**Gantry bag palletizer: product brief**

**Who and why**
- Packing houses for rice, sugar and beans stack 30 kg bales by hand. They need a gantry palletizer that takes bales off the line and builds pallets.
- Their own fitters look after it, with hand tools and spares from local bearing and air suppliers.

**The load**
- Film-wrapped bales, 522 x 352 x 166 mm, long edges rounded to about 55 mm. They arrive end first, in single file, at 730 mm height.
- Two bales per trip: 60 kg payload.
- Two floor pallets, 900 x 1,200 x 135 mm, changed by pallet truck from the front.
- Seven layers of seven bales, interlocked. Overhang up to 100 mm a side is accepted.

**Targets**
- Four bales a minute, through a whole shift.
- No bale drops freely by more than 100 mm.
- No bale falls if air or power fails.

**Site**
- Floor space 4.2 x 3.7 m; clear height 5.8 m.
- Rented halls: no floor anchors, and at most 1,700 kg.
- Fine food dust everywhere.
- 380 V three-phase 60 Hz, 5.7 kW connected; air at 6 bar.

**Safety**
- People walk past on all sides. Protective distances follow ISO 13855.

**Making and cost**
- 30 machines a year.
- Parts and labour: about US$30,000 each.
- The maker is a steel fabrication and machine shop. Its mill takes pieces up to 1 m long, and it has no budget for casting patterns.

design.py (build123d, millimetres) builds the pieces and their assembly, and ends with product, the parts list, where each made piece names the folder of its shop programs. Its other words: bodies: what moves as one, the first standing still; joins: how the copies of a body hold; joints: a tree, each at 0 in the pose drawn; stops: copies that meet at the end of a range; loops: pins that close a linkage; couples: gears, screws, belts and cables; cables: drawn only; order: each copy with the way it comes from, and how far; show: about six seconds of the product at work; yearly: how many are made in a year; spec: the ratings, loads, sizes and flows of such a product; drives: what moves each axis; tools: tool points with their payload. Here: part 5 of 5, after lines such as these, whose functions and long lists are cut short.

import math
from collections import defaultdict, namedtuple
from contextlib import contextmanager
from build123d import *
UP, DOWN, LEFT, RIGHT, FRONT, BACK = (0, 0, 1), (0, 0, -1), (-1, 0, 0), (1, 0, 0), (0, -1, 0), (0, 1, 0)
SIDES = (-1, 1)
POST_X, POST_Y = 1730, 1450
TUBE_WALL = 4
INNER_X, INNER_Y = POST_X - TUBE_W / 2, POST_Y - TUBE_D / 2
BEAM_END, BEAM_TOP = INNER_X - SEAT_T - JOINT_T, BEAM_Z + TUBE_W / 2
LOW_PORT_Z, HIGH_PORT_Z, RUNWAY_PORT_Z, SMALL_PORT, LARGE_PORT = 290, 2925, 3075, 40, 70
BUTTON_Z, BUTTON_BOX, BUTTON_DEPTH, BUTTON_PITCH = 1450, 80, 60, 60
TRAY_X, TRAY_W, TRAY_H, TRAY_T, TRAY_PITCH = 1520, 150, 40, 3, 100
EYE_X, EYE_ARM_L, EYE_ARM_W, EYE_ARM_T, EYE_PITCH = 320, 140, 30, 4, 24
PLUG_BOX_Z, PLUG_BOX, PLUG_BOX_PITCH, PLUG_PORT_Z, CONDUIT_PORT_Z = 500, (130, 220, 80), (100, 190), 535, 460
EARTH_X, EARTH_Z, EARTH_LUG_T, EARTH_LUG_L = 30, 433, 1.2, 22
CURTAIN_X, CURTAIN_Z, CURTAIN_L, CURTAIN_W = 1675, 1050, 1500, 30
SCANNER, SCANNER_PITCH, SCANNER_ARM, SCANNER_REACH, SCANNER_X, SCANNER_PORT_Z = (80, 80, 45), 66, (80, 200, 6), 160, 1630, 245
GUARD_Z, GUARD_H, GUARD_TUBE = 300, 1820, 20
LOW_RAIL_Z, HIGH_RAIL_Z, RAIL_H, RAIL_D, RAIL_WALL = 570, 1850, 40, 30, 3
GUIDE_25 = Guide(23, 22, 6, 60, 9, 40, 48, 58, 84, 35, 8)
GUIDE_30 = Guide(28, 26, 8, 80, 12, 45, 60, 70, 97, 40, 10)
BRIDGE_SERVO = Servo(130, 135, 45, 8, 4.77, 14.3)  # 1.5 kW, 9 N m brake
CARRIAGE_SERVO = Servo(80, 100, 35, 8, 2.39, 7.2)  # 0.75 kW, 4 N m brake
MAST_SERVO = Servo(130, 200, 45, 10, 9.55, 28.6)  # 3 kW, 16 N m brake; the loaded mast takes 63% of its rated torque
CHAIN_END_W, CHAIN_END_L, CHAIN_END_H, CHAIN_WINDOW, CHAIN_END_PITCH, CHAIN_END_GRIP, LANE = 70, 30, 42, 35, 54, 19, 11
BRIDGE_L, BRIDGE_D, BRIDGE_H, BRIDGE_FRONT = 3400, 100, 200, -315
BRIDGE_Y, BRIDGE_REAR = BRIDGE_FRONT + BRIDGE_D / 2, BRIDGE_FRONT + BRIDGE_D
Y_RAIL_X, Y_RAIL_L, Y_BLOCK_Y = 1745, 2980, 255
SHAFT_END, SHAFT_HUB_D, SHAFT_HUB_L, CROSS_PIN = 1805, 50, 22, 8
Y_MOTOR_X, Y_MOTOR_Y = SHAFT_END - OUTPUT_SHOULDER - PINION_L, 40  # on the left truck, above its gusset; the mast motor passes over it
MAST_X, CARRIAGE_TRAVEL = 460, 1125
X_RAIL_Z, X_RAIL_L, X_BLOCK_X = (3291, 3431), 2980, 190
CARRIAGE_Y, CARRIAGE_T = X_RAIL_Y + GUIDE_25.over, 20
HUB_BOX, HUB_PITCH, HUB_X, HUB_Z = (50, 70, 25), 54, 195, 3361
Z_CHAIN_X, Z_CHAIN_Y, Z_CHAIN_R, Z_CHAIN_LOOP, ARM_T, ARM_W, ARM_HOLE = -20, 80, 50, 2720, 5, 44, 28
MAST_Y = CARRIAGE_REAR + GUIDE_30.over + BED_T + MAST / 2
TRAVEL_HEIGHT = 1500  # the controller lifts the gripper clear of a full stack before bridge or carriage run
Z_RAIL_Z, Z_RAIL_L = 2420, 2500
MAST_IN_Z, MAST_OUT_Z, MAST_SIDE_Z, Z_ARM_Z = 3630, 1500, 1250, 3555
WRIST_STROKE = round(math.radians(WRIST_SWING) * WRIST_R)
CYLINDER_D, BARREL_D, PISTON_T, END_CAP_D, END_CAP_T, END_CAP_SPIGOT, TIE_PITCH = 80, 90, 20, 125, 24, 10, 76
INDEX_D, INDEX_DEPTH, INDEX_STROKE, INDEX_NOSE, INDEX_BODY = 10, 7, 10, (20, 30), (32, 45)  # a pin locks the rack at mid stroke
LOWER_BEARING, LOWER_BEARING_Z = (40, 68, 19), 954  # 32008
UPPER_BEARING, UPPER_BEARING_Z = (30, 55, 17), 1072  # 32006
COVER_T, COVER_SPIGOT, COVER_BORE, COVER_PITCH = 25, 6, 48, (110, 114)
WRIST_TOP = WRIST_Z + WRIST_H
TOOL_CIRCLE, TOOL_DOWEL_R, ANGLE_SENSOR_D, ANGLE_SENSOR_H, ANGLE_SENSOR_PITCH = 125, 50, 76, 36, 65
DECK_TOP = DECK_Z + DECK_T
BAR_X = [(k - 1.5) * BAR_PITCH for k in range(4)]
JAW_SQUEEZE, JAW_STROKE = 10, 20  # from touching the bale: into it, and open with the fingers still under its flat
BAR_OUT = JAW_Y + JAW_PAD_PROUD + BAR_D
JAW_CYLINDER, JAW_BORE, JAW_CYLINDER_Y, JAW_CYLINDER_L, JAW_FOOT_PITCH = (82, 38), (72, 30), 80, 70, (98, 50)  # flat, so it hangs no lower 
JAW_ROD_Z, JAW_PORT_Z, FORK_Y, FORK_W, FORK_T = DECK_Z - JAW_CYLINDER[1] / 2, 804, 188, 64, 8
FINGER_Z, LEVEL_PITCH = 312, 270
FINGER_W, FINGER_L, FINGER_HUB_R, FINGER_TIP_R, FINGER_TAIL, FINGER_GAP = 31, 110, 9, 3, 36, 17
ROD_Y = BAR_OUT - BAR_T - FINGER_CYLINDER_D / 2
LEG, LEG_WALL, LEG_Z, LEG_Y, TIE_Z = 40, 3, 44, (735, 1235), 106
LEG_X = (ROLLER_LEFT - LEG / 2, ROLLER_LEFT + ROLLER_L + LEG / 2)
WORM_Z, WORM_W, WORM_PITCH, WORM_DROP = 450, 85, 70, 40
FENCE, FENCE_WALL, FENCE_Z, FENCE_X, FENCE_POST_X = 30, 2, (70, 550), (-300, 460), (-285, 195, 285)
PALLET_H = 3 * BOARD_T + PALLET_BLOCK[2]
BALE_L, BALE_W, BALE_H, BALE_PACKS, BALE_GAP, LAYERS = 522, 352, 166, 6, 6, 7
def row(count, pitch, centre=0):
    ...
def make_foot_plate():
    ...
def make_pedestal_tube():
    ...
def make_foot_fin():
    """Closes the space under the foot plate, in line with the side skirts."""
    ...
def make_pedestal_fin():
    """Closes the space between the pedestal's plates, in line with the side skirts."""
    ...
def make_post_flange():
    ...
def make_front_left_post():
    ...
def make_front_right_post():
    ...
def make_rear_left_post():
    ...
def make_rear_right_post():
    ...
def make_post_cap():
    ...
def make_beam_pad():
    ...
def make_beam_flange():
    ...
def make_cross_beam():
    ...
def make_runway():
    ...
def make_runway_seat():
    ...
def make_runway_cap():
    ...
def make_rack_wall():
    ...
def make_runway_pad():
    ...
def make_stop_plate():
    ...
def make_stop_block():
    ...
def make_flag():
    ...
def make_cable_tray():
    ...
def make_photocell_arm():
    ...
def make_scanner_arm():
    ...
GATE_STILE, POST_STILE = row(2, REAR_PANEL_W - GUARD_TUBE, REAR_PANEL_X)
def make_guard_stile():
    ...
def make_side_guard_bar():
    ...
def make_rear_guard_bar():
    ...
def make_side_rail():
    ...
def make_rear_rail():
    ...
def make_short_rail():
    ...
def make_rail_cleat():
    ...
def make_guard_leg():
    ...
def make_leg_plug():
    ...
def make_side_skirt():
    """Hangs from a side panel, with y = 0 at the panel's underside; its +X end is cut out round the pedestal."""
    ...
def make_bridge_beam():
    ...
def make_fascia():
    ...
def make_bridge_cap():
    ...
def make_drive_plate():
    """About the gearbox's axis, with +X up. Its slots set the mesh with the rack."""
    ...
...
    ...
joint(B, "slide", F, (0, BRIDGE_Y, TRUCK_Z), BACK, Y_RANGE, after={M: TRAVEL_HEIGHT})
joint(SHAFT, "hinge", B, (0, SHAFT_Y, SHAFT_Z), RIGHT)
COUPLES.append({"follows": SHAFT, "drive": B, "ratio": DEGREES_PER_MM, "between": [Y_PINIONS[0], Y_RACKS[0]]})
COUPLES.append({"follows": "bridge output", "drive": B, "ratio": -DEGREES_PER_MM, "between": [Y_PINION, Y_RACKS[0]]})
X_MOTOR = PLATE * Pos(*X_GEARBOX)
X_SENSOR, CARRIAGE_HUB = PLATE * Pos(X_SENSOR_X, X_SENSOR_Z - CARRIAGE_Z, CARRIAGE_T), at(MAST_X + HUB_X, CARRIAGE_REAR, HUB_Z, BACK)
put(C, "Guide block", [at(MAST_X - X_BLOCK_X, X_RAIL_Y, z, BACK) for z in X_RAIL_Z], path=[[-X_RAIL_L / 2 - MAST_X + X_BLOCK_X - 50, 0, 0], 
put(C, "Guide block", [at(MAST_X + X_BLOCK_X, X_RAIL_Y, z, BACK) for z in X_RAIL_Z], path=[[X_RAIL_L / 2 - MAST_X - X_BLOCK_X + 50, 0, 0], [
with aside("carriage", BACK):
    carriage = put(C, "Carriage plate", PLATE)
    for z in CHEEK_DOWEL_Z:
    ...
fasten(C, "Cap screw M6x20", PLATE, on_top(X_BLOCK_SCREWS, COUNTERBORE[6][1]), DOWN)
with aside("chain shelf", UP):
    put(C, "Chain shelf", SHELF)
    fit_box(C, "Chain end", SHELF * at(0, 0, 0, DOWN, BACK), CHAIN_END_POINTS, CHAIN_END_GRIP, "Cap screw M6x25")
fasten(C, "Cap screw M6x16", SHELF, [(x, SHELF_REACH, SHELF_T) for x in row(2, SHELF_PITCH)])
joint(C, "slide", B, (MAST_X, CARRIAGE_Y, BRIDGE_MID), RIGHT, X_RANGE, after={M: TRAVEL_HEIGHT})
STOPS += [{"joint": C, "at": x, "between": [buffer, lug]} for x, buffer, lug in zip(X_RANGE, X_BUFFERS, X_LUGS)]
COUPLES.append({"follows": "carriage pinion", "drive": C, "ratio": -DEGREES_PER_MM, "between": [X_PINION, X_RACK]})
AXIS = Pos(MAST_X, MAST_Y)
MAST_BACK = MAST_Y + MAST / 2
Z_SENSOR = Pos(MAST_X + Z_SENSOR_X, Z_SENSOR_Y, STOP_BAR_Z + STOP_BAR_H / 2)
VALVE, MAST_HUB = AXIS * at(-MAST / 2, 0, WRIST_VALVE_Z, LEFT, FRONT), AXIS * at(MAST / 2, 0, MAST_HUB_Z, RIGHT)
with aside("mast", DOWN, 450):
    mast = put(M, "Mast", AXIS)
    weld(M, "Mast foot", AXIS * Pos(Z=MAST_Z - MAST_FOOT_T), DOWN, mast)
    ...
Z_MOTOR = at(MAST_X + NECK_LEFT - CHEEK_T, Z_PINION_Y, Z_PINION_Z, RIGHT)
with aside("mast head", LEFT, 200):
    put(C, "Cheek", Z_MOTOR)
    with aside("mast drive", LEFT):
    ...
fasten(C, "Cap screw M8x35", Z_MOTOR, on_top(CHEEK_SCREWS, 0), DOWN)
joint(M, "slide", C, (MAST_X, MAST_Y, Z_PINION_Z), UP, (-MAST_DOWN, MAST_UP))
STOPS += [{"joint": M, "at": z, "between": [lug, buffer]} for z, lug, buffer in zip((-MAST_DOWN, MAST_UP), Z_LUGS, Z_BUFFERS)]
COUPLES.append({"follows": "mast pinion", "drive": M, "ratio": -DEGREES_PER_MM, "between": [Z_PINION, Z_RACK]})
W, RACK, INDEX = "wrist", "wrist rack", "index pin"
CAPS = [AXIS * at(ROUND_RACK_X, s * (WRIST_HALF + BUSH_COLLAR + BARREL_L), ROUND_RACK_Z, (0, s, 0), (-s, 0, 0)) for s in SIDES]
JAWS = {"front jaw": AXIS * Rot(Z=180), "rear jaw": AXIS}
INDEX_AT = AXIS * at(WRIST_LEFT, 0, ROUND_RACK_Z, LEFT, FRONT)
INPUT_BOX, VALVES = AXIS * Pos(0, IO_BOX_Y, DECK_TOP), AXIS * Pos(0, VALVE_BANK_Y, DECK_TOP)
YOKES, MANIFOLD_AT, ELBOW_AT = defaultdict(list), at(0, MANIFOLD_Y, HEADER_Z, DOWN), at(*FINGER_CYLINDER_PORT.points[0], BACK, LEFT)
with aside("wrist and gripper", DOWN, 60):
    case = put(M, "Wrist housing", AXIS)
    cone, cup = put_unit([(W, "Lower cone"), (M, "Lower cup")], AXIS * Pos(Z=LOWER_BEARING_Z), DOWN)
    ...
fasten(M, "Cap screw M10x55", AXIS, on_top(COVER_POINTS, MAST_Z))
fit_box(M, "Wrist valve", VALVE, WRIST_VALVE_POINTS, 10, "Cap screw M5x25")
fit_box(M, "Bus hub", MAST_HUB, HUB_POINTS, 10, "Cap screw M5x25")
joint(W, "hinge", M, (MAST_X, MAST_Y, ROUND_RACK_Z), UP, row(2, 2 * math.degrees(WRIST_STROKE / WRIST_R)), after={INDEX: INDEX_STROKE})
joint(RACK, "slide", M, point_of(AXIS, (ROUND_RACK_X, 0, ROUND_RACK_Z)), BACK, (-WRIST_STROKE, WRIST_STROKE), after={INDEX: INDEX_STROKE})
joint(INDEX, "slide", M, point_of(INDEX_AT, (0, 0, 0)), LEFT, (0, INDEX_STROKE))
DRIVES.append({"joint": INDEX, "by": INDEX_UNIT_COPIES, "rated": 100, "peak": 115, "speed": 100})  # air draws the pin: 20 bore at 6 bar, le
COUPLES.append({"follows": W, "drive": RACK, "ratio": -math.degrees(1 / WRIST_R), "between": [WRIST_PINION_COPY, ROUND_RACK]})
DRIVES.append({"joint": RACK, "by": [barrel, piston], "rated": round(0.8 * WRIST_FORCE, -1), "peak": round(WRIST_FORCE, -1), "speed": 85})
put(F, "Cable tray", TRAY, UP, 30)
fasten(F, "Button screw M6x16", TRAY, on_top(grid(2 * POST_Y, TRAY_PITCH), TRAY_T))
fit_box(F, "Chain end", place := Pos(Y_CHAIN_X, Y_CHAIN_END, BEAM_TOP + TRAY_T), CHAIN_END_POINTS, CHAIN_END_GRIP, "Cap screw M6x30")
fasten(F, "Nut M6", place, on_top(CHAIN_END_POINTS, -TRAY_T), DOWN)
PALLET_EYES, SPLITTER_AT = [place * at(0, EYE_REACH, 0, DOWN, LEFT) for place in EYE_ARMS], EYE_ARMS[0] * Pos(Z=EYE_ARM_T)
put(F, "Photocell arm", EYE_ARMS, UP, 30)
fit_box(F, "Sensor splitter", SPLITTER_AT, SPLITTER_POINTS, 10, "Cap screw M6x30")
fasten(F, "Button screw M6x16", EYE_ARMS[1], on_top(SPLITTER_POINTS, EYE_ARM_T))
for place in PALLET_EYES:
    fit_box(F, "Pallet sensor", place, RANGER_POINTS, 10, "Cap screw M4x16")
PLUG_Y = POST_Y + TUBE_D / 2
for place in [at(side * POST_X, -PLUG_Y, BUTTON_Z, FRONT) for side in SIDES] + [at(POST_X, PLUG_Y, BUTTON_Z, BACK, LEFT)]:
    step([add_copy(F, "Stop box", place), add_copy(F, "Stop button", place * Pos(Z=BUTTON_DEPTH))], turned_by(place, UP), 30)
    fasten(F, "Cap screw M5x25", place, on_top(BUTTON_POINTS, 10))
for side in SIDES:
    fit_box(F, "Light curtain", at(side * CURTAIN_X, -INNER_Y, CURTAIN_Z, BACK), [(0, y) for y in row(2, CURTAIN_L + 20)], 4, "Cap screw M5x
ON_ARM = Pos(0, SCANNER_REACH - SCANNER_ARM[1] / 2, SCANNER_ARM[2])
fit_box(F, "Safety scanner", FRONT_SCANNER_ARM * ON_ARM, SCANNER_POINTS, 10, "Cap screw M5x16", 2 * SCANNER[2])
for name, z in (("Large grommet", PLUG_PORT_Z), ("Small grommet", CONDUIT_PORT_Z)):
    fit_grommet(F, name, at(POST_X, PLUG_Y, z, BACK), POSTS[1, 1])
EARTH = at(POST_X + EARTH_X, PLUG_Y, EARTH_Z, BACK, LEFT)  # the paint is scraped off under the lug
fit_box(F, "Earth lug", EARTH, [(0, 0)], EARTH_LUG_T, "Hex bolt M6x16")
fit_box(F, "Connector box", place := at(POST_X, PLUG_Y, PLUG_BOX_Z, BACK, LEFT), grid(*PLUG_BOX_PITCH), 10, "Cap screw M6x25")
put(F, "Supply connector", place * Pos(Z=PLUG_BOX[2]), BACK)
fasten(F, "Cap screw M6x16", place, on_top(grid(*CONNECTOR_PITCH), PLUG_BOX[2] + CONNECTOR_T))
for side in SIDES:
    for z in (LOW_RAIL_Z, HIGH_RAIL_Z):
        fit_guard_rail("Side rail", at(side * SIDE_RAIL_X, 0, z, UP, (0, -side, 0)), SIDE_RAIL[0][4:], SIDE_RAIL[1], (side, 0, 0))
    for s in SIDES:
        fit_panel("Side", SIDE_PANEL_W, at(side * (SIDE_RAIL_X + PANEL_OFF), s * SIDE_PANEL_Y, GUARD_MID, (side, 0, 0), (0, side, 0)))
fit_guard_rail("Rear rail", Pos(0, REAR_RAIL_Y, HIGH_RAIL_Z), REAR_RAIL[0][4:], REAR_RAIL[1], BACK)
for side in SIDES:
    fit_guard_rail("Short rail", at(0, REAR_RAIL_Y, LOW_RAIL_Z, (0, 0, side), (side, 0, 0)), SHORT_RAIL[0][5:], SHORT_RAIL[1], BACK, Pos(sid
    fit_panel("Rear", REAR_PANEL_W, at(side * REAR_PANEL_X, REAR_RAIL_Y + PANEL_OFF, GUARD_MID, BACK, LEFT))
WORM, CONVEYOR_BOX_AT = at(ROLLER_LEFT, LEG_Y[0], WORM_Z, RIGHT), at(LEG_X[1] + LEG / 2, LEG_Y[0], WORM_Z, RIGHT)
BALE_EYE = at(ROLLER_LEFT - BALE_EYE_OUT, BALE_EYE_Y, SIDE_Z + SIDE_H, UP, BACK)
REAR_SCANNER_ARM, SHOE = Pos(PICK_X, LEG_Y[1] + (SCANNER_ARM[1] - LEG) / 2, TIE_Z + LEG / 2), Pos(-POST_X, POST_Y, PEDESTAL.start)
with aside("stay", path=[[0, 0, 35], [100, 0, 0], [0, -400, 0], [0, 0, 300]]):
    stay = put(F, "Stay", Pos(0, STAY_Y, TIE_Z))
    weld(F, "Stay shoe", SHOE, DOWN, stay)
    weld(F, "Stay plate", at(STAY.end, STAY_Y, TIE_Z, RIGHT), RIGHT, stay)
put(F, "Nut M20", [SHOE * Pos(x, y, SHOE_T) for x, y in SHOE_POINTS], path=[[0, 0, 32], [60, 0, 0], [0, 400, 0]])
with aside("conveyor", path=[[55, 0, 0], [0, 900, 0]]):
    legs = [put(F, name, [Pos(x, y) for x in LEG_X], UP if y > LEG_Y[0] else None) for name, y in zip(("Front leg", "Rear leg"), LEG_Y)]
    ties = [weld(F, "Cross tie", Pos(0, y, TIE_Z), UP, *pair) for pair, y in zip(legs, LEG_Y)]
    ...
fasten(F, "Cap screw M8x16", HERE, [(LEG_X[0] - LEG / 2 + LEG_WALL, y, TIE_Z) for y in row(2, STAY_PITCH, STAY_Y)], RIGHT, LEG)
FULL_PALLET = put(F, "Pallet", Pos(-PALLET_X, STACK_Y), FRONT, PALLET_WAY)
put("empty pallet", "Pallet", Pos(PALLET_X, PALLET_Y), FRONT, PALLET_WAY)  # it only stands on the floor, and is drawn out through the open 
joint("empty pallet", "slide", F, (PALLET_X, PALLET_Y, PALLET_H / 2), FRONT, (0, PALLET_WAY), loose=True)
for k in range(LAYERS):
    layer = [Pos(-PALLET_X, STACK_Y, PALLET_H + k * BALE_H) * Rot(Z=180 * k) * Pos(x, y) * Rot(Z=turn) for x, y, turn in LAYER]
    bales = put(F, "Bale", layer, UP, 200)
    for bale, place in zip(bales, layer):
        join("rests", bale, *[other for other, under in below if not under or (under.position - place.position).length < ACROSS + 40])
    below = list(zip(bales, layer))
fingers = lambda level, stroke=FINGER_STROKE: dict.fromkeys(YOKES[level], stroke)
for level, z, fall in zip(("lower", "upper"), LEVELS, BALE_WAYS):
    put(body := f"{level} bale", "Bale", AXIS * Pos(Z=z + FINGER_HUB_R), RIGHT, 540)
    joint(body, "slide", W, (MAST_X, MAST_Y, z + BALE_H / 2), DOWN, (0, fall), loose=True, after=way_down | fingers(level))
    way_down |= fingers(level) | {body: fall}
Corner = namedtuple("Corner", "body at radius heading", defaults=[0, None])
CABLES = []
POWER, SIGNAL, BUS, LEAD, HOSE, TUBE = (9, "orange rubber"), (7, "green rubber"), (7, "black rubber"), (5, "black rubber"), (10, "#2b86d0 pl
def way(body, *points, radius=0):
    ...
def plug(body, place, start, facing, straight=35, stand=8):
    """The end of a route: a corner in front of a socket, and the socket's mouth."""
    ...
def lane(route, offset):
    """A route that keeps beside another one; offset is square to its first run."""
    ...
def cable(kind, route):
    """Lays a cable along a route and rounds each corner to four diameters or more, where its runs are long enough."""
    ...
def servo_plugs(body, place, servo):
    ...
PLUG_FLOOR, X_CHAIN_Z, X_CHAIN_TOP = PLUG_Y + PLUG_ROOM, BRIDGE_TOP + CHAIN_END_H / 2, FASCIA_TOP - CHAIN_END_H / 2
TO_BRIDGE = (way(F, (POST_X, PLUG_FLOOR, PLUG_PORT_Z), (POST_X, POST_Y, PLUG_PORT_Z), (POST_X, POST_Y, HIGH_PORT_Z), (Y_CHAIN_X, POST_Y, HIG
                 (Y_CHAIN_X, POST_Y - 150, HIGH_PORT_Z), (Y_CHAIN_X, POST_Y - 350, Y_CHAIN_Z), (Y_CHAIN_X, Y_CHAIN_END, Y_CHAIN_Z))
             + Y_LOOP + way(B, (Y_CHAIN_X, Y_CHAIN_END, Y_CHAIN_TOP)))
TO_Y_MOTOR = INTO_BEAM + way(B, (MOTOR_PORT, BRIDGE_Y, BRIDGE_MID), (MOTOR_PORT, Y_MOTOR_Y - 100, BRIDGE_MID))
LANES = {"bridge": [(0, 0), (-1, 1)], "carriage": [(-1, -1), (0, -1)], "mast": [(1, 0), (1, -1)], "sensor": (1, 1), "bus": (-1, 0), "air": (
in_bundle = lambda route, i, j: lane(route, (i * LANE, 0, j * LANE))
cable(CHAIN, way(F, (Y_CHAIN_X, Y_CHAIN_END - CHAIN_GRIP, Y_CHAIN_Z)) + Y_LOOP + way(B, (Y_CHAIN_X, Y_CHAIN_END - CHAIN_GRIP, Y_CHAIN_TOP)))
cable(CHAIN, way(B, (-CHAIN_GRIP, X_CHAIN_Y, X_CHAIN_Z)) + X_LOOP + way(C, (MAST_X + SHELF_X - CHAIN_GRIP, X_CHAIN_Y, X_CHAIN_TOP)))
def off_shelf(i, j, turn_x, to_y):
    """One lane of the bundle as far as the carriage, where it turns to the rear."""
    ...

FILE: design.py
for kind, place, x, end in zip((POWER, SIGNAL), LANES["bridge"], (400 - Y_MOTOR_X, 372 - Y_MOTOR_X), servo_plugs(B, Y_MOTOR, BRIDGE_SERVO)):
    route = in_bundle(TO_Y_MOTOR, *place)
    cable(kind, route + way(B, (x, *tuple(route[-1].at)[1:]), (x, *tuple(end[1].at)[1:])) + end[1:])
end = plug(B, Y_SENSOR, *SENSOR_SOCKET, 70)
cable(LEAD, in_bundle(TO_BRIDGE, *LANES["sensor"]) + way(B, (end[0].at.X, BRIDGE_FRONT - 20, Y_CHAIN_TOP - LANE), (end[0].at.X, BRIDGE_REAR, end[0].at.Z)) + end)
for kind, place, turn_x, end in zip((POWER, SIGNAL), LANES["carriage"], (126, 112), servo_plugs(C, X_MOTOR, CARRIAGE_SERVO)):
    cable(kind, off_shelf(*place, turn_x, end[0].at.Y) + end)
for kind, place, end in zip((POWER, SIGNAL), LANES["mast"], servo_plugs(C, Z_MOTOR, MAST_SERVO)):
    route = off_shelf(*place, 70, CARRIAGE_Y - 12)
    cable(kind, route + way(C, (end[0].at.X, *tuple(route[-1].at)[1:])) + end)
carriage_hub = [plug(C, CARRIAGE_HUB, *socket, 40 + 15 * k) for k, socket in enumerate(HUB_SOCKETS)]
cable(BUS, off_shelf(*LANES["bus"], 140, carriage_hub[3][0].at.Y) + way(C, carriage_hub[3][0].at + Vector(0, 0, 120)) + carriage_hub[3])
end = plug(C, X_SENSOR, *SENSOR_SOCKET, 30)[::-1]
cable(LEAD, end + way(C, (MAST_X + HUB_X, end[1].at.Y, end[1].at.Z), carriage_hub[0][0].at + Vector(0, 0, 170)) + carriage_hub[0])
end = plug(C, Z_SENSOR, *SENSOR_SOCKET, 25)[::-1]
cable(LEAD, end + way(C, end[1].at + Vector(0, 0, 55), carriage_hub[2][0].at + Vector(0, 0, 125)) + carriage_hub[2])

# ---- Bus and air hang in a loop behind the mast, and go down inside it
LOOP_X, OVER_LOOP = MAST_X + Z_CHAIN_X, (MAST_X + Z_CHAIN_X, LOOP_ARM_Y, X_CHAIN_TOP + LANE)
INTO_MAST = (way(C, OVER_LOOP, (LOOP_X, LOOP_ARM_Y, LOOP_ARM_Z)) + way(C, *[(LOOP_X, y, Z_CHAIN_LOOP - Z_CHAIN_R) for y in (LOOP_ARM_Y, Z_CHAIN_Y)], radius=2 * Z_CHAIN_R)
             + way(M, (LOOP_X, Z_CHAIN_Y, Z_ARM_Z), (LOOP_X, Z_CHAIN_Y, MAST_IN_Z), (MAST_X, MAST_BACK + 28, MAST_IN_Z), (MAST_X, MAST_Y, MAST_IN_Z), (MAST_X, MAST_Y, MAST_OUT_Z)))
valve = [plug(M, VALVE, *port) for port in WRIST_VALVE_PORTS]
mast_hub = [plug(M, MAST_HUB, *socket, (28, 18, 18, 24)[k]) for k, socket in enumerate(HUB_SOCKETS)]
cable(HOSE, off_shelf(*LANES["air"], 95, LOOP_ARM_Y) + lane(INTO_MAST, (-4, 0, 0))
      + way(M, (MAST_X - 80, MAST_Y, MAST_OUT_Z), (MAST_X - 80, MAST_Y, MAST_OUT_Z - 90)) + valve[0])
cable(BUS, carriage_hub[1][::-1] + way(C, carriage_hub[1][0].at + Vector(0, 0, 150), (MAST_X + 100, LOOP_ARM_Y, X_CHAIN_TOP + 2 * LANE)) + lane(INTO_MAST, (5.5, 0, 0))[:-1]
      + way(M, (MAST_X + 5, MAST_Y + 4, MAST_SIDE_Z), (mast_hub[3][0].at.X, MAST_Y + 4, MAST_SIDE_Z)) + mast_hub[3])
cable(LEAD, way(M, (MAST_X, MAST_Y, WRIST_TOP + COVER_T + ANGLE_SENSOR_H), (MAST_X, MAST_Y - 5, MAST_SIDE_Z), (mast_hub[1][0].at.X, MAST_Y - 5, MAST_SIDE_Z)) + mast_hub[1])
end = plug(M, VALVE, *WRIST_VALVE_PORTS[5], 35)[::-1]
cable(LEAD, end + way(M, (mast_hub[2][0].at.X, end[1].at.Y, end[1].at.Z)) + mast_hub[2])
front, rear = [plug(M, cap, (0, PORT_FLAT, PORT_Z), BACK, rise, FITTING_H) for cap, rise in zip(CAPS, (240, 145))]
cable((6, "black plastic"), plug(M, VALVE, *WRIST_VALVE_PORTS[1], 52)[::-1] + [front[0]._replace(radius=110), front[1]])
cable((6, "black plastic"), valve[4][:0:-1] + [rear[0]._replace(radius=110), rear[1]])
end = plug(M, INDEX_AT, *INDEX_PORT, 90)
cable((6, "black plastic"), valve[2][::-1] + end)

# ---- Hose and bus are coiled loosely round the spindle under the housing; a quarter turn either way only opens or closes the coils
on_axis = lambda body, *points, radius=0: way(body, *[point_of(AXIS, p) for p in points], radius=radius)


def coil(body, radius, z, *angles):
    """Points of a clockwise turn about the mast's axis."""
    return [Corner(body, Vector(MAST_X, MAST_Y, z) + Vector(radius, 0).rotate(Axis.Z, a), 0, tuple(Vector(FRONT).rotate(Axis.Z, a))) for a in angles]


terminal = [plug(W, VALVES, *port) for port in VALVE_BANK_PORTS]
inputs = [plug(W, INPUT_BOX, *socket, 28) for socket in IO_BOX_SOCKETS]
cable(HOSE, valve[3][::-1] + on_axis(M, (-50, -105, 1127), (5, -100, 1110), (0, -100, 945), (65, -115, 945), (65, -115, 1040), (135, -45, 1040), (125, 35, 915), radius=45)
      + coil(M, 110, 915, -40, -90) + coil(W, 110, 900, -225, -270) + terminal[9])
cable(BUS, mast_hub[0][::-1] + on_axis(M, (100, 20, 1040), (85, 30, 928)) + coil(M, 65, 925, -40, -90) + coil(W, 65, 892, -225, -290, -350) + inputs[2])
cable(BUS, inputs[1][::-1] + on_axis(W, (-95, -90, 880), (-95, 70, 880)) + terminal[8])
TUBE_Z, WINDOW_X = DECK_TOP + 20, DECK_WINDOWS[-1][0]

for k, (jaw, side) in enumerate(JAWS.items()):
    s, ports = SIDES[k], terminal[4 * k:4 * k + 4]
    for port, (start, facing), x in zip(ports[1:3], JAW_PORTS, (WINDOW_X - 4, WINDOW_X + 10)):
        cable(TUBE, port[1:] + way(W, (MAST_X + s * x, port[1].at.Y, TUBE_Z), point_of(side, (x, start[1], TUBE_Z))) + plug(W, side, start, facing, x - start[0] - 8))
    y = JAW_FOOT_POINTS[0][1] + JAW_FOOT_PITCH[1] / 2
    cable(LEAD, way(W, *[point_of(side, p) for p in ((-JAW_CYLINDER[0] / 2, y, JAW_PORT_Z), (-WINDOW_X, y, JAW_PORT_Z), (-WINDOW_X, y, TUBE_Z + 20))]) + inputs[3 - 3 * k])
    for start, facing in MANIFOLD_INLETS:
        end = plug(jaw, side * MANIFOLD_AT, start, facing, 30)
        hand = math.copysign(1, end[0].at.X - MAST_X)
        port = terminal[(4 if hand > 0 else 0) + 3 * k][1]
        along_deck = on_axis(W, (hand * 135, port.at.Y - MAST_Y, TUBE_Z), (hand * 135, -200, TUBE_Z)) if s < 0 else []
        cable(TUBE, [port] + along_deck + way(W, (end[0].at.X, end[0].at.Y if s < 0 else port.at.Y, TUBE_Z)) + end)
    for n, (start, facing) in enumerate(MANIFOLD_OUTLETS):
        x, z = BAR_X[n // 2], LEVELS[1 - n % 2]
        elbow = plug(jaw, side * Pos(x, ROD_Y, z) * ELBOW_AT, ELBOW_MOUTH, BACK, 18, 0)
        down_the_bar = way(jaw, *[point_of(side, (x + 14, BAR_OUT + 11, h)) for h in (LEVELS[1] + 100, z + 215)]) if n % 2 else []
        cable(TUBE, plug(jaw, side * MANIFOLD_AT, start, facing, 14)[::-1] + down_the_bar + elbow)

# ---- Stop buttons, light curtain, front scanner and pallet sensors: up the front posts, along the runways and down the rear right post
for side in SIDES:
    x, out = side * POST_X, side * (INNER_X - 50)
    route = way(F, (x, -POST_Y, BUTTON_Z + 150), (x, -POST_Y, HIGH_PORT_Z), (out, -POST_Y, HIGH_PORT_Z), (out, -POST_Y, RUNWAY_PORT_Z), (x, -POST_Y, RUNWAY_PORT_Z),
                (x, POST_Y, RUNWAY_PORT_Z), (out, POST_Y, RUNWAY_PORT_Z), radius=45)
    y, z = (POST_Y + 22, HIGH_PORT_Z) if side < 0 else (POST_Y, HIGH_PORT_Z + 22)
    route += way(F, (out + 15, y, BEAM_TOP + 8), (TRAY_X - 170, y, BEAM_TOP + 8), (TRAY_X - 80, y, z)) if side < 0 else way(F, (out, y, z))
    route += way(F, (POST_X + 22 * side, y, z), (POST_X + 22 * side, y, PLUG_PORT_Z), (POST_X + 22 * side, PLUG_FLOOR, PLUG_PORT_Z))
    cable(LEAD, way(F, (x, -PLUG_Y, BUTTON_Z), (x, -POST_Y - 3, BUTTON_Z)) + lane(route, (0, -3, 0)))
    cable(LEAD, way(F, (side * CURTAIN_X, -INNER_Y, BUTTON_Z), (side * CURTAIN_X, 3 - POST_Y, BUTTON_Z)) + lane(route, (0, 3, 0)))
end = plug(F, FRONT_SCANNER_ARM * ON_ARM, *SCANNER_SOCKET, 50)[::-1]
cable(LEAD, end + way(F, (CURTAIN_X, 60 - INNER_Y, SCANNER_PORT_Z), (CURTAIN_X, -POST_Y, SCANNER_PORT_Z)) + lane(route, (-5, 0, 0)))
cable(LEAD, way(F, (POST_X, PLUG_Y, BUTTON_Z), (POST_X, POST_Y + 45, BUTTON_Z), (POST_X, POST_Y + 45, PLUG_PORT_Z + 22), (POST_X, PLUG_FLOOR, PLUG_PORT_Z + 22)))
splitter, ON_BEAM = [plug(F, SPLITTER_AT, *socket, reach) for socket, reach in zip(SPLITTER_SOCKETS, (25, 60, 60))], BEAM_TOP + 13
for place, socket in zip(PALLET_EYES, splitter[1:]):
    end = plug(F, place, *RANGER_SOCKET, 30)[::-1]
    cable(LEAD, end + way(F, (end[1].at.X, end[1].at.Y, ON_BEAM), (end[1].at.X, socket[0].at.Y, ON_BEAM)) + socket)
# Their lead passes under the cable tray, out of the chain's way
under_tray, past_tray = (6 - INNER_Y, BEAM_TOP - 30), TRAY_X + TRAY_W / 2 + 6
cable(LEAD, splitter[0][::-1] + way(F, splitter[0][0].at + Vector(0, 110, 0), (EYE_X + 100, 40 - POST_Y, ON_BEAM + 10), (TRAY_X - 250, 40 - POST_Y, BEAM_TOP + 4), (TRAY_X - 170, under_tray[0], BEAM_TOP + 4),
                                    (TRAY_X - 120, *under_tray), (past_tray, *under_tray), (past_tray, under_tray[0], HIGH_PORT_Z + 30), (out - 6, -POST_Y, HIGH_PORT_Z + 30))
      + lane(route[3:], (0, 0, -6)))

cable((4, "#9ac020 plastic"), way(F, *[point_of(EARTH, p) for p in ((0, EARTH_LUG_L, 3.2), (0, EARTH_LUG_L + 30, 3.2), (0, EARTH_LUG_L + 30, PLUG_ROOM))]))  # earth

# ---- Conveyor: its motor, from which a conduit runs along the floor and the guard
CONDUIT = (25, "#1c1c2c rubber")
BOX_X, BOX_LOW, BOX_TOP, FLOOR = CONVEYOR_BOX_AT.position.X + CONVEYOR_BOX[2] / 2, *row(2, CONVEYOR_BOX[1], WORM_Z), CONDUIT[0] / 2 + 0.5
cable(CONDUIT, way(F, (BOX_X, LEG_Y[0] + 18, BOX_LOW), (BOX_X, LEG_Y[0] + 18, FLOOR), (BOX_X + 15, 1230, FLOOR), (GATE_STILE - 10, POST_Y - 30, FLOOR), (GATE_STILE - 45, POST_Y - 5, GUARD_Z + 10),
                   (1100, POST_Y, GUARD_Z), (INNER_X - 80, POST_Y, LOW_PORT_Z), (POST_X, POST_Y, LOW_PORT_Z), (POST_X, POST_Y, CONDUIT_PORT_Z), (POST_X, PLUG_FLOOR, CONDUIT_PORT_Z)))
end = plug(F, WORM, WORM_TERMINAL, FRONT, 75, 0)[::-1]
cable((9, "black rubber"), end + way(F, (end[1].at.X, 660, end[1].at.Z), (BOX_X + 10, 660, end[1].at.Z), (BOX_X + 10, LEG_Y[0] - 15, BOX_LOW - 60), (BOX_X + 10, LEG_Y[0] - 15, BOX_LOW)))
end = plug(F, BALE_EYE, *PHOTOCELL_SOCKET, 25)[::-1]
ON_FENCE = (FENCE_Y, FENCE_Z[1] + FENCE / 2 + 3)  # no lead crosses the roller gaps, through which the jaws dive
cable(LEAD, end + way(F, (end[1].at.X, BALE_EYE_Y, ON_FENCE[1] + 30), (end[1].at.X, *ON_FENCE), (BOX_X, *ON_FENCE), (BOX_X, LEG_Y[0], BOX_TOP + 40), (BOX_X, LEG_Y[0], BOX_TOP)))
end, on_ties = plug(F, REAR_SCANNER_ARM * ON_ARM, *SCANNER_SOCKET, 90)[::-1], TIE_Z + LEG / 2 + 10
cable(LEAD, end + way(F, (LEG_X[1] - 60, LEG_Y[1], on_ties), (LEG_X[1], LEG_Y[1] - 70, on_ties), (LEG_X[1], LEG_Y[0] + 90, on_ties), (BOX_X - 14, LEG_Y[0] + 40, on_ties),
                      (BOX_X - 14, LEG_Y[0] - 12, on_ties + 60), (BOX_X - 14, LEG_Y[0] - 12, BOX_LOW)))


def copies(name, piece):
    return [place * piece for place in PLACES[name]]


if __name__ == "__main__":
    assembly = Compound(children=[
        *copies("Foot plate", make_foot_plate()),  # Foot plate
        *copies("Pedestal tube", make_pedestal_tube()),  # Pedestal tube
        *copies("Foot fin", make_foot_fin()),  # Foot fin
        *copies("Pedestal fin", make_pedestal_fin()),  # Pedestal fin
        *copies("Post flange", make_post_flange()),  # Post flange
        *copies("Foot pad", make_foot_pad()),  # Foot pad
        *copies("Foot stud", make_foot_stud()),  # Foot stud
        *copies("Nut M20", make_nut(20)),  # Nut M20
        *copies("Front left post", make_front_left_post()),  # Front left post
        *copies("Post cap", make_post_cap()),  # Post cap
        *copies("Beam pad", make_beam_pad()),  # Beam pad
        *copies("Rivet nut M8", rivet_nut(8, TUBE_WALL)),  # Rivet nut M8
        *copies("Rivet nut M5", rivet_nut(5, TUBE_WALL)),  # Rivet nut M5
        *copies("Small diaphragm", make_small_diaphragm()),  # Small diaphragm
        *copies("Large diaphragm", make_large_diaphragm()),  # Large diaphragm
        *copies("Hex bolt M16x50", make_hex_bolt(16, 50)),  # Hex bolt M16x50
        *copies("Nut M16", make_nut(16)),  # Nut M16
        *copies("Front right post", make_front_right_post()),  # Front right post
        *copies("Scanner arm", make_scanner_arm()),  # Scanner arm
        *copies("Rear left post", make_rear_left_post()),  # Rear left post
        *copies("Rear right post", make_rear_right_post()),  # Rear right post
        *copies("Rivet nut M6", rivet_nut(6, TUBE_WALL)),  # Rivet nut M6
        *copies("Small grommet", make_small_grommet()),  # Small grommet
        *copies("Large grommet", make_large_grommet()),  # Large grommet
        *copies("Cross beam", make_cross_beam()),  # Cross beam
        *copies("Beam flange", make_beam_flange()),  # Beam flange
        *copies("Hex bolt M16x30", make_hex_bolt(16, 30)),  # Hex bolt M16x30
        *copies("Runway", make_runway()),  # Runway
        *copies("Runway seat", make_runway_seat()),  # Runway seat
        *copies("Runway cap", make_runway_cap()),  # Runway cap
        *copies("Runway pad", make_runway_pad()),  # Runway pad
        *copies("Rack wall", make_rack_wall()),  # Rack wall
        *copies("Runway bed", rail_bed(GUIDE_25, Y_RAIL_L)),  # Runway bed
        *copies("Runway rail", make_runway_rail()),  # Runway rail
        *copies("Cap screw M6x20", make_cap_screw(6, 20)),  # Cap screw M6x20
        *copies("Runway rack", make_runway_rack()),  # Runway rack
        *copies("Cap screw M6x25", make_cap_screw(6, 25)),  # Cap screw M6x25
        *copies("Lug", make_lug()),  # Lug
        *copies("Bridge beam", make_bridge_beam()),  # Bridge beam
        *copies("Bridge cap", make_bridge_cap()),  # Bridge cap
        *copies("Drive plate", make_drive_plate()),  # Drive plate
        *copies("Drive foot", make_drive_foot()),  # Drive foot
        *copies("Fascia", make_fascia()),  # Fascia
        *copies("Bridge pad", make_bridge_pad()),  # Bridge pad
        *copies("Rack pad", make_rack_pad()),  # Rack pad
        *copies("Flag", make_flag()),  # Flag
        *copies("Pillow pad", make_pillow_pad()),  # Pillow pad
        *copies("Truck plate", make_truck_plate()),  # Truck plate
        *copies("Truck beam", make_truck_beam()),  # Truck beam
        *copies("Buffer plate", make_buffer_plate()),  # Buffer plate
        *copies("Truck gusset", make_truck_gusset()),  # Truck gusset
        *copies("Chain arm", make_chain_arm()),  # Chain arm
        *copies("Buffer", make_buffer()),  # Buffer
        *copies("Bridge grommet", make_bridge_grommet()),  # Bridge grommet
        *copies("Chain end", make_chain_end()),  # Chain end
        *copies("Cap screw M6x35", make_cap_screw(6, 35)),  # Cap screw M6x35
        *copies("Overtravel sensor", make_overtravel_sensor()),  # Overtravel sensor
        *copies("Cap screw M5x40", make_cap_screw(5, 40)),  # Cap screw M5x40
        *copies("Guide block", make_guide_block()),  # Guide block
        *copies("Cap screw M6x16", make_cap_screw(6, 16)),  # Cap screw M6x16
        *copies("Bridge bed", rail_bed(GUIDE_25, X_RAIL_L)),  # Bridge bed
        *copies("Bridge rail", make_bridge_rail()),  # Bridge rail
        *copies("Bridge rack", make_bridge_rack()),  # Bridge rack
        *copies("Cap screw M6x30", make_cap_screw(6, 30)),  # Cap screw M6x30
        *copies("Bridge gearbox", gearbox(BRIDGE_SERVO)),  # Bridge gearbox
        *copies("Bridge motor", stator(BRIDGE_SERVO)),  # Bridge motor
        *copies("Bridge encoder", encoder(BRIDGE_SERVO)),  # Bridge encoder
        *copies("Bridge rotor", rotor(BRIDGE_SERVO)),  # Bridge rotor
        *copies("Bridge brake", brake(BRIDGE_SERVO)),  # Bridge brake
        *copies("Bridge output", gearbox_output()),  # Bridge output
        *copies("Drive key", make_drive_key()),  # Drive key
        *copies("Hex bolt M8x25", make_hex_bolt(8, 25)),  # Hex bolt M8x25
        *copies("Bridge pinion", make_bridge_pinion()),  # Bridge pinion
        *copies("Cap screw M8x25", make_cap_screw(8, 25)),  # Cap screw M8x25
        *copies("Cross shaft", make_cross_shaft()),  # Cross shaft
        *copies("Pillow block", make_pillow_block()),  # Pillow block
        *copies("Pillow insert", make_pillow_insert()),  # Pillow insert
        *copies("Set screw M6x6", make_set_screw(6, 6)),  # Set screw M6x6
        *copies("Shaft pinion", make_shaft_pinion()),  # Shaft pinion
        *copies("Grooved pin", make_dowel(CROSS_PIN, SHAFT_HUB_D)),  # Grooved pin
        *copies("Heavy washer", make_heavy_washer()),  # Heavy washer
        *copies("Hex bolt M12x35", make_hex_bolt(12, 35)),  # Hex bolt M12x35
        *copies("Stop plate", make_stop_plate()),  # Stop plate
        *copies("Stop block", make_stop_block()),  # Stop block
        *copies("Hex bolt M8x20", make_hex_bolt(8, 20)),  # Hex bolt M8x20
        *copies("Carriage plate", make_carriage_plate()),  # Carriage plate
        *copies("Dowel 8x30", make_dowel(8, 30)),  # Dowel 8x30
        *copies("Mast block", make_mast_block()),  # Mast block
        *copies("Cap screw M8x20", make_cap_screw(8, 20)),  # Cap screw M8x20
        *copies("Carriage gearbox", gearbox(CARRIAGE_SERVO)),  # Carriage gearbox
        *copies("Carriage motor", stator(CARRIAGE_SERVO)),  # Carriage motor
        *copies("Carriage encoder", encoder(CARRIAGE_SERVO)),  # Carriage encoder
        *copies("Carriage rotor", rotor(CARRIAGE_SERVO)),  # Carriage rotor
        *copies("Carriage brake", brake(CARRIAGE_SERVO)),  # Carriage brake
        *copies("Carriage output", gearbox_output()),  # Carriage output
        *copies("Drive pinion", make_drive_pinion()),  # Drive pinion
        *copies("End washer", make_end_washer()),  # End washer
        *copies("Cap screw M5x35", make_cap_screw(5, 35)),  # Cap screw M5x35
        *copies("Bus hub", make_bus_hub()),  # Bus hub
        *copies("Cap screw M5x20", make_cap_screw(5, 20)),  # Cap screw M5x20
        *copies("Chain shelf", make_chain_shelf()),  # Chain shelf
        *copies("Mast", make_mast()),  # Mast
        *copies("Mast foot", make_mast_foot()),  # Mast foot
        *copies("Rail strip", make_rail_strip()),  # Rail strip
        *copies("Rack strip", make_rack_strip()),  # Rack strip
        *copies("Mast cap", make_mast_cap()),  # Mast cap
        *copies("Mast lug", make_lug()),  # Mast lug
        *copies("Mast flag", make_flag()),  # Mast flag
        *copies("Mast arm", make_mast_arm()),  # Mast arm
        *copies("Arm grommet", make_arm_grommet()),  # Arm grommet
        *copies("Mast grommet", make_mast_grommet()),  # Mast grommet
        *copies("Mast bed", rail_bed(GUIDE_30, Z_RAIL_L)),  # Mast bed
        *copies("Mast rail", make_mast_rail()),  # Mast rail
        *copies("Cap screw M8x30", make_cap_screw(8, 30)),  # Cap screw M8x30
        *copies("Mast rack", make_mast_rack()),  # Mast rack
        *copies("Cheek", make_cheek()),  # Cheek
        *copies("Mast gearbox", gearbox(MAST_SERVO)),  # Mast gearbox
        *copies("Mast motor", stator(MAST_SERVO)),  # Mast motor
        *copies("Mast encoder", encoder(MAST_SERVO)),  # Mast encoder
        *copies("Mast rotor", rotor(MAST_SERVO)),  # Mast rotor
        *copies("Mast brake", brake(MAST_SERVO)),  # Mast brake
        *copies("Mast output", gearbox_output()),  # Mast output
        *copies("Stop bar", make_stop_bar()),  # Stop bar
        *copies("Lock sleeve", make_lock_sleeve()),  # Lock sleeve
        *copies("Hex bolt M16x80", make_hex_bolt(16, 80)),  # Hex bolt M16x80
        *copies("Cap screw M8x35", make_cap_screw(8, 35)),  # Cap screw M8x35
        *copies("Loop arm", make_loop_arm()),  # Loop arm
        *copies("Wrist housing", make_wrist_housing()),  # Wrist housing
        *copies("Lower cone", bearing_cone(*LOWER_BEARING)),  # Lower cone
        *copies("Lower cup", bearing_cup(*LOWER_BEARING)),  # Lower cup
        *copies("Lip seal", make_lip_seal()),  # Lip seal
        *copies("Rack bush", make_rack_bush()),  # Rack bush
        *copies("Spindle", make_spindle()),  # Spindle
        *copies("Round rack", make_round_rack()),  # Round rack
        *copies("Index cylinder", make_index_cylinder()),  # Index cylinder
        *copies("Index pin", make_index_pin()),  # Index pin
        *copies("Wrist key", make_wrist_key()),  # Wrist key
        *copies("Wrist pinion", make_wrist_pinion()),  # Wrist pinion
        *copies("Wrist cover", make_wrist_cover()),  # Wrist cover
        *copies("Upper cone", bearing_cone(*UPPER_BEARING)),  # Upper cone
        *copies("Upper cup", bearing_cup(*UPPER_BEARING)),  # Upper cup
        *copies("Lock nut", make_lock_nut()),  # Lock nut
        *copies("Encoder magnet", make_encoder_magnet()),  # Encoder magnet
        *copies("Wrist encoder", make_wrist_encoder()),  # Wrist encoder
        *copies("Cap screw M4x16", make_cap_screw(4, 16)),  # Cap screw M4x16
        *copies("Piston", make_piston()),  # Piston
        *copies("Bonded seal", make_bonded_seal()),  # Bonded seal
        *copies("Hex bolt M10x50", make_hex_bolt(10, 50)),  # Hex bolt M10x50
        *copies("O-ring", make_o_ring()),  # O-ring
        *copies("Barrel", make_barrel()),  # Barrel
        *copies("End cap", make_end_cap()),  # End cap
        *copies("Cushion seal", make_cushion_seal()),  # Cushion seal
        *copies("Cushion needle", make_cushion_needle()),  # Cushion needle
        *copies("Set screw M12x25", make_set_screw(12, 25)),  # Set screw M12x25
        *copies("Sealing nut", make_nut(12)),  # Sealing nut
        *copies("Flow control", make_flow_control()),  # Flow control
        *copies("Cap screw M8x200", make_cap_screw(8, 200)),  # Cap screw M8x200
        *copies("Deck", make_deck()),  # Deck
        *copies("Input box", make_input_box()),  # Input box
        *copies("Valve terminal", make_valve_terminal()),  # Valve terminal
        *copies("Sunk screw M10x35", make_sunk_screw(10, 35)),  # Sunk screw M10x35
        *copies("Rocker stud", make_rocker_stud()),  # Rocker stud
        *copies("Rocker", make_rocker()),  # Rocker
        *copies("Cap screw M8x50", make_cap_screw(8, 50)),  # Cap screw M8x50
        *copies("Jaw rail", make_jaw_rail()),  # Jaw rail
        *copies("Jaw cylinder", make_jaw_cylinder()),  # Jaw cylinder
        *copies("Jaw rod", make_jaw_rod()),  # Jaw rod
        *copies("Jaw header", make_jaw_header()),  # Jaw header
        *copies("Jaw fork", make_jaw_fork()),  # Jaw fork
        *copies("Jaw bar", make_jaw_bar()),  # Jaw bar
        *copies("Dowel 8x20", make_dowel(8, 20)),  # Dowel 8x20
        *copies("Air manifold", make_air_manifold()),  # Air manifold
        *copies("Finger", make_finger()),  # Finger
        *copies("Finger cylinder", make_finger_cylinder()),  # Finger cylinder
        *copies("Finger rod", make_finger_rod()),  # Finger rod
        *copies("Yoke", make_yoke()),  # Yoke
        *copies("Dowel 6x30", make_dowel(6, 30)),  # Dowel 6x30
        *copies("Button screw M5x10", make_button_screw(5, 10)),  # Button screw M5x10
        *copies("Elbow", make_elbow()),  # Elbow
        *copies("Pivot pin", make_pivot_pin()),  # Pivot pin
        *copies("E-clip", make_e_clip()),  # E-clip
        *copies("Jaw pad", make_jaw_pad()),  # Jaw pad
        *copies("Cap screw M6x12", make_cap_screw(6, 12)),  # Cap screw M6x12
        *copies("Cap screw M10x55", make_cap_screw(10, 55)),  # Cap screw M10x55
        *copies("Wrist valve", make_wrist_valve()),  # Wrist valve
        *copies("Cap screw M5x25", make_cap_screw(5, 25)),  # Cap screw M5x25
        *copies("Cable tray", make_cable_tray()),  # Cable tray
        *copies("Button screw M6x16", make_button_screw(6, 16)),  # Button screw M6x16
        *copies("Nut M6", make_nut(6)),  # Nut M6
        *copies("Photocell arm", make_photocell_arm()),  # Photocell arm
        *copies("Sensor splitter", make_sensor_splitter()),  # Sensor splitter
        *copies("Pallet sensor", make_pallet_sensor()),  # Pallet sensor
        *copies("Safety scanner", make_safety_scanner()),  # Safety scanner
        *copies("Photocell", make_photocell()),  # Photocell
        *copies("Stop box", make_stop_box()),  # Stop box
        *copies("Stop button", make_stop_button()),  # Stop button
        *copies("Light curtain", make_light_curtain()),  # Light curtain
        *copies("Cap screw M5x16", make_cap_screw(5, 16)),  # Cap screw M5x16
        *copies("Earth lug", make_earth_lug()),  # Earth lug
        *copies("Hex bolt M6x16", make_hex_bolt(6, 16)),  # Hex bolt M6x16
        *copies("Connector box", make_connector_box()),  # Connector box
        *copies("Supply connector", make_supply_connector()),  # Supply connector
        *copies("Rail cleat", make_rail_cleat()),  # Rail cleat
        *copies("Side rail", make_side_rail()),  # Side rail
        *copies("Short rivet nut M6", rivet_nut(6, RAIL_WALL)),  # Short rivet nut M6
        *copies("Guard stile", make_guard_stile()),  # Guard stile
        *copies("Side guard bar", make_side_guard_bar()),  # Side guard bar
        *copies("Side mesh", make_side_mesh()),  # Side mesh
        *copies("Side skirt", make_side_skirt()),  # Side skirt
        *copies("Rear rail", make_rear_rail()),  # Rear rail
        *copies("Short rail", make_short_rail()),  # Short rail
        *copies("Guard leg", make_guard_leg()),  # Guard leg
        *copies("Leg plug", make_leg_plug()),  # Leg plug
        *copies("Guard foot pad", make_guard_foot_pad()),  # Guard foot pad
        *copies("Guard foot stud", make_guard_foot_stud()),  # Guard foot stud
        *copies("Nut M12", make_nut(12)),  # Nut M12
        *copies("Rear guard bar", make_rear_guard_bar()),  # Rear guard bar
        *copies("Rear mesh", make_rear_mesh()),  # Rear mesh
        *copies("Stay", make_stay()),  # Stay
        *copies("Stay shoe", make_stay_shoe()),  # Stay shoe
        *copies("Stay plate", make_stay_plate()),  # Stay plate
        *copies("Front leg", make_front_leg()),  # Front leg
        *copies("Rear leg", make_rear_leg()),  # Rear leg
        *copies("Cross tie", make_cross_tie()),  # Cross tie
        *copies("Rear scanner arm", make_scanner_arm()),  # Rear scanner arm
        *copies("Long tie", make_long_tie()),  # Long tie
        *copies("Left side", make_left_side()),  # Left side
        *copies("Right side", make_right_side()),  # Right side
        *copies("Backstop", make_backstop()),  # Backstop
        *copies("Conveyor plug", make_leg_plug()),  # Conveyor plug
        *copies("Conveyor foot", make_conveyor_foot()),  # Conveyor foot

        *copies("Worm gearmotor", make_worm_gearmotor()),  # Worm gearmotor
        *copies("Worm wheel", make_worm_wheel()),  # Worm wheel
        *copies("Cap screw M8x16", make_cap_screw(8, 16)),  # Cap screw M8x16
        *copies("Cord pulley", make_cord_pulley()),  # Cord pulley
        *copies("Set screw M6x16", make_set_screw(6, 16)),  # Set screw M6x16
        *copies("Roller axle", make_roller_axle()),  # Roller axle
        *copies("Roller", make_roller()),  # Roller
        *copies("Hex bolt M8x16", make_hex_bolt(8, 16)),  # Hex bolt M8x16
        *copies("Drive belt", make_drive_belt()),  # Drive belt
        *copies("Roller belt", make_roller_belt()),  # Roller belt
        *copies("Guide foot", make_guide_foot()),  # Guide foot
        *copies("Guide arm", make_guide_arm()),  # Guide arm
        *copies("Side guide", make_side_guide()),  # Side guide
        *copies("Nut M8", make_nut(8)),  # Nut M8
        *copies("Cap screw M4x20", make_cap_screw(4, 20)),  # Cap screw M4x20
        *copies("Nut M4", make_nut(4)),  # Nut M4
        *copies("Conveyor box", make_conveyor_box()),  # Conveyor box
        *copies("Fence bar", make_fence_bar()),  # Fence bar
        *copies("Fence post", make_fence_post()),  # Fence post
        *copies("Pallet", make_pallet()),  # Pallet
        *copies("Bale", make_bale()),  # Bale
    ])


OVER_STACK = 1110
DROP = FINGER_Z + FINGER_HUB_R + OVER_STACK - PALLET_H - LAYERS * BALE_H
product = {
    "name": "Gantry bag palletizer",
    "yearly": 30,
    "pieces": PIECES,
    "bodies": dict(BODIES),
    "joins": JOINS,
    "joints": JOINTS,
    "stops": STOPS,
    "couples": COUPLES,
    "loops": LOOPS,
    "drives": DRIVES,
    "tools": [{"on": DECK, "at": [MAST_X, MAST_Y, LEVELS[1]], "payload_kg": 60}],
    "cables": CABLES,
    "order": STEPS[0],
    "show": [
        {"move": {M: TRAVEL_HEIGHT, INDEX: INDEX_STROKE}, "seconds": 1.9},
        {"move": {B: -520, C: -820, RACK: -WRIST_STROKE, "conveyor": 1080}, "seconds": 1.5},
        {"move": {M: OVER_STACK}, "seconds": 0.7},
        {"move": fingers("lower"), "seconds": 0.3},
        {"move": {"lower bale": DROP}, "seconds": 0.4},
        {"move": {M: OVER_STACK + BALE_H, "lower bale": DROP + BALE_H}, "seconds": 0.4},
        {"move": fingers("lower", 0) | fingers("upper"), "seconds": 0.3},
        {"move": {"upper bale": LEVEL_PITCH}, "seconds": 0.6},
        {"move": fingers("lower"), "seconds": 0.3},
        {"move": {"upper bale": DROP + LEVEL_PITCH}, "seconds": 0.4},
        {"move": {"front jaw": JAW_STROKE}, "seconds": 0.2},
    ],
    "spec": {
        "grams": 1450000,
        "volts": 380,
        "watts": 5700,
        "flows": [{"of": "air", "bar": 6, "in": point_of(cap, (0, PORT_FLAT + FITTING_H - 3, PORT_Z)), "out": point_of(cap, (0, 0, -3 * END_CAP_SPIGOT)), "bore": 4} for cap in CAPS],
    },
}
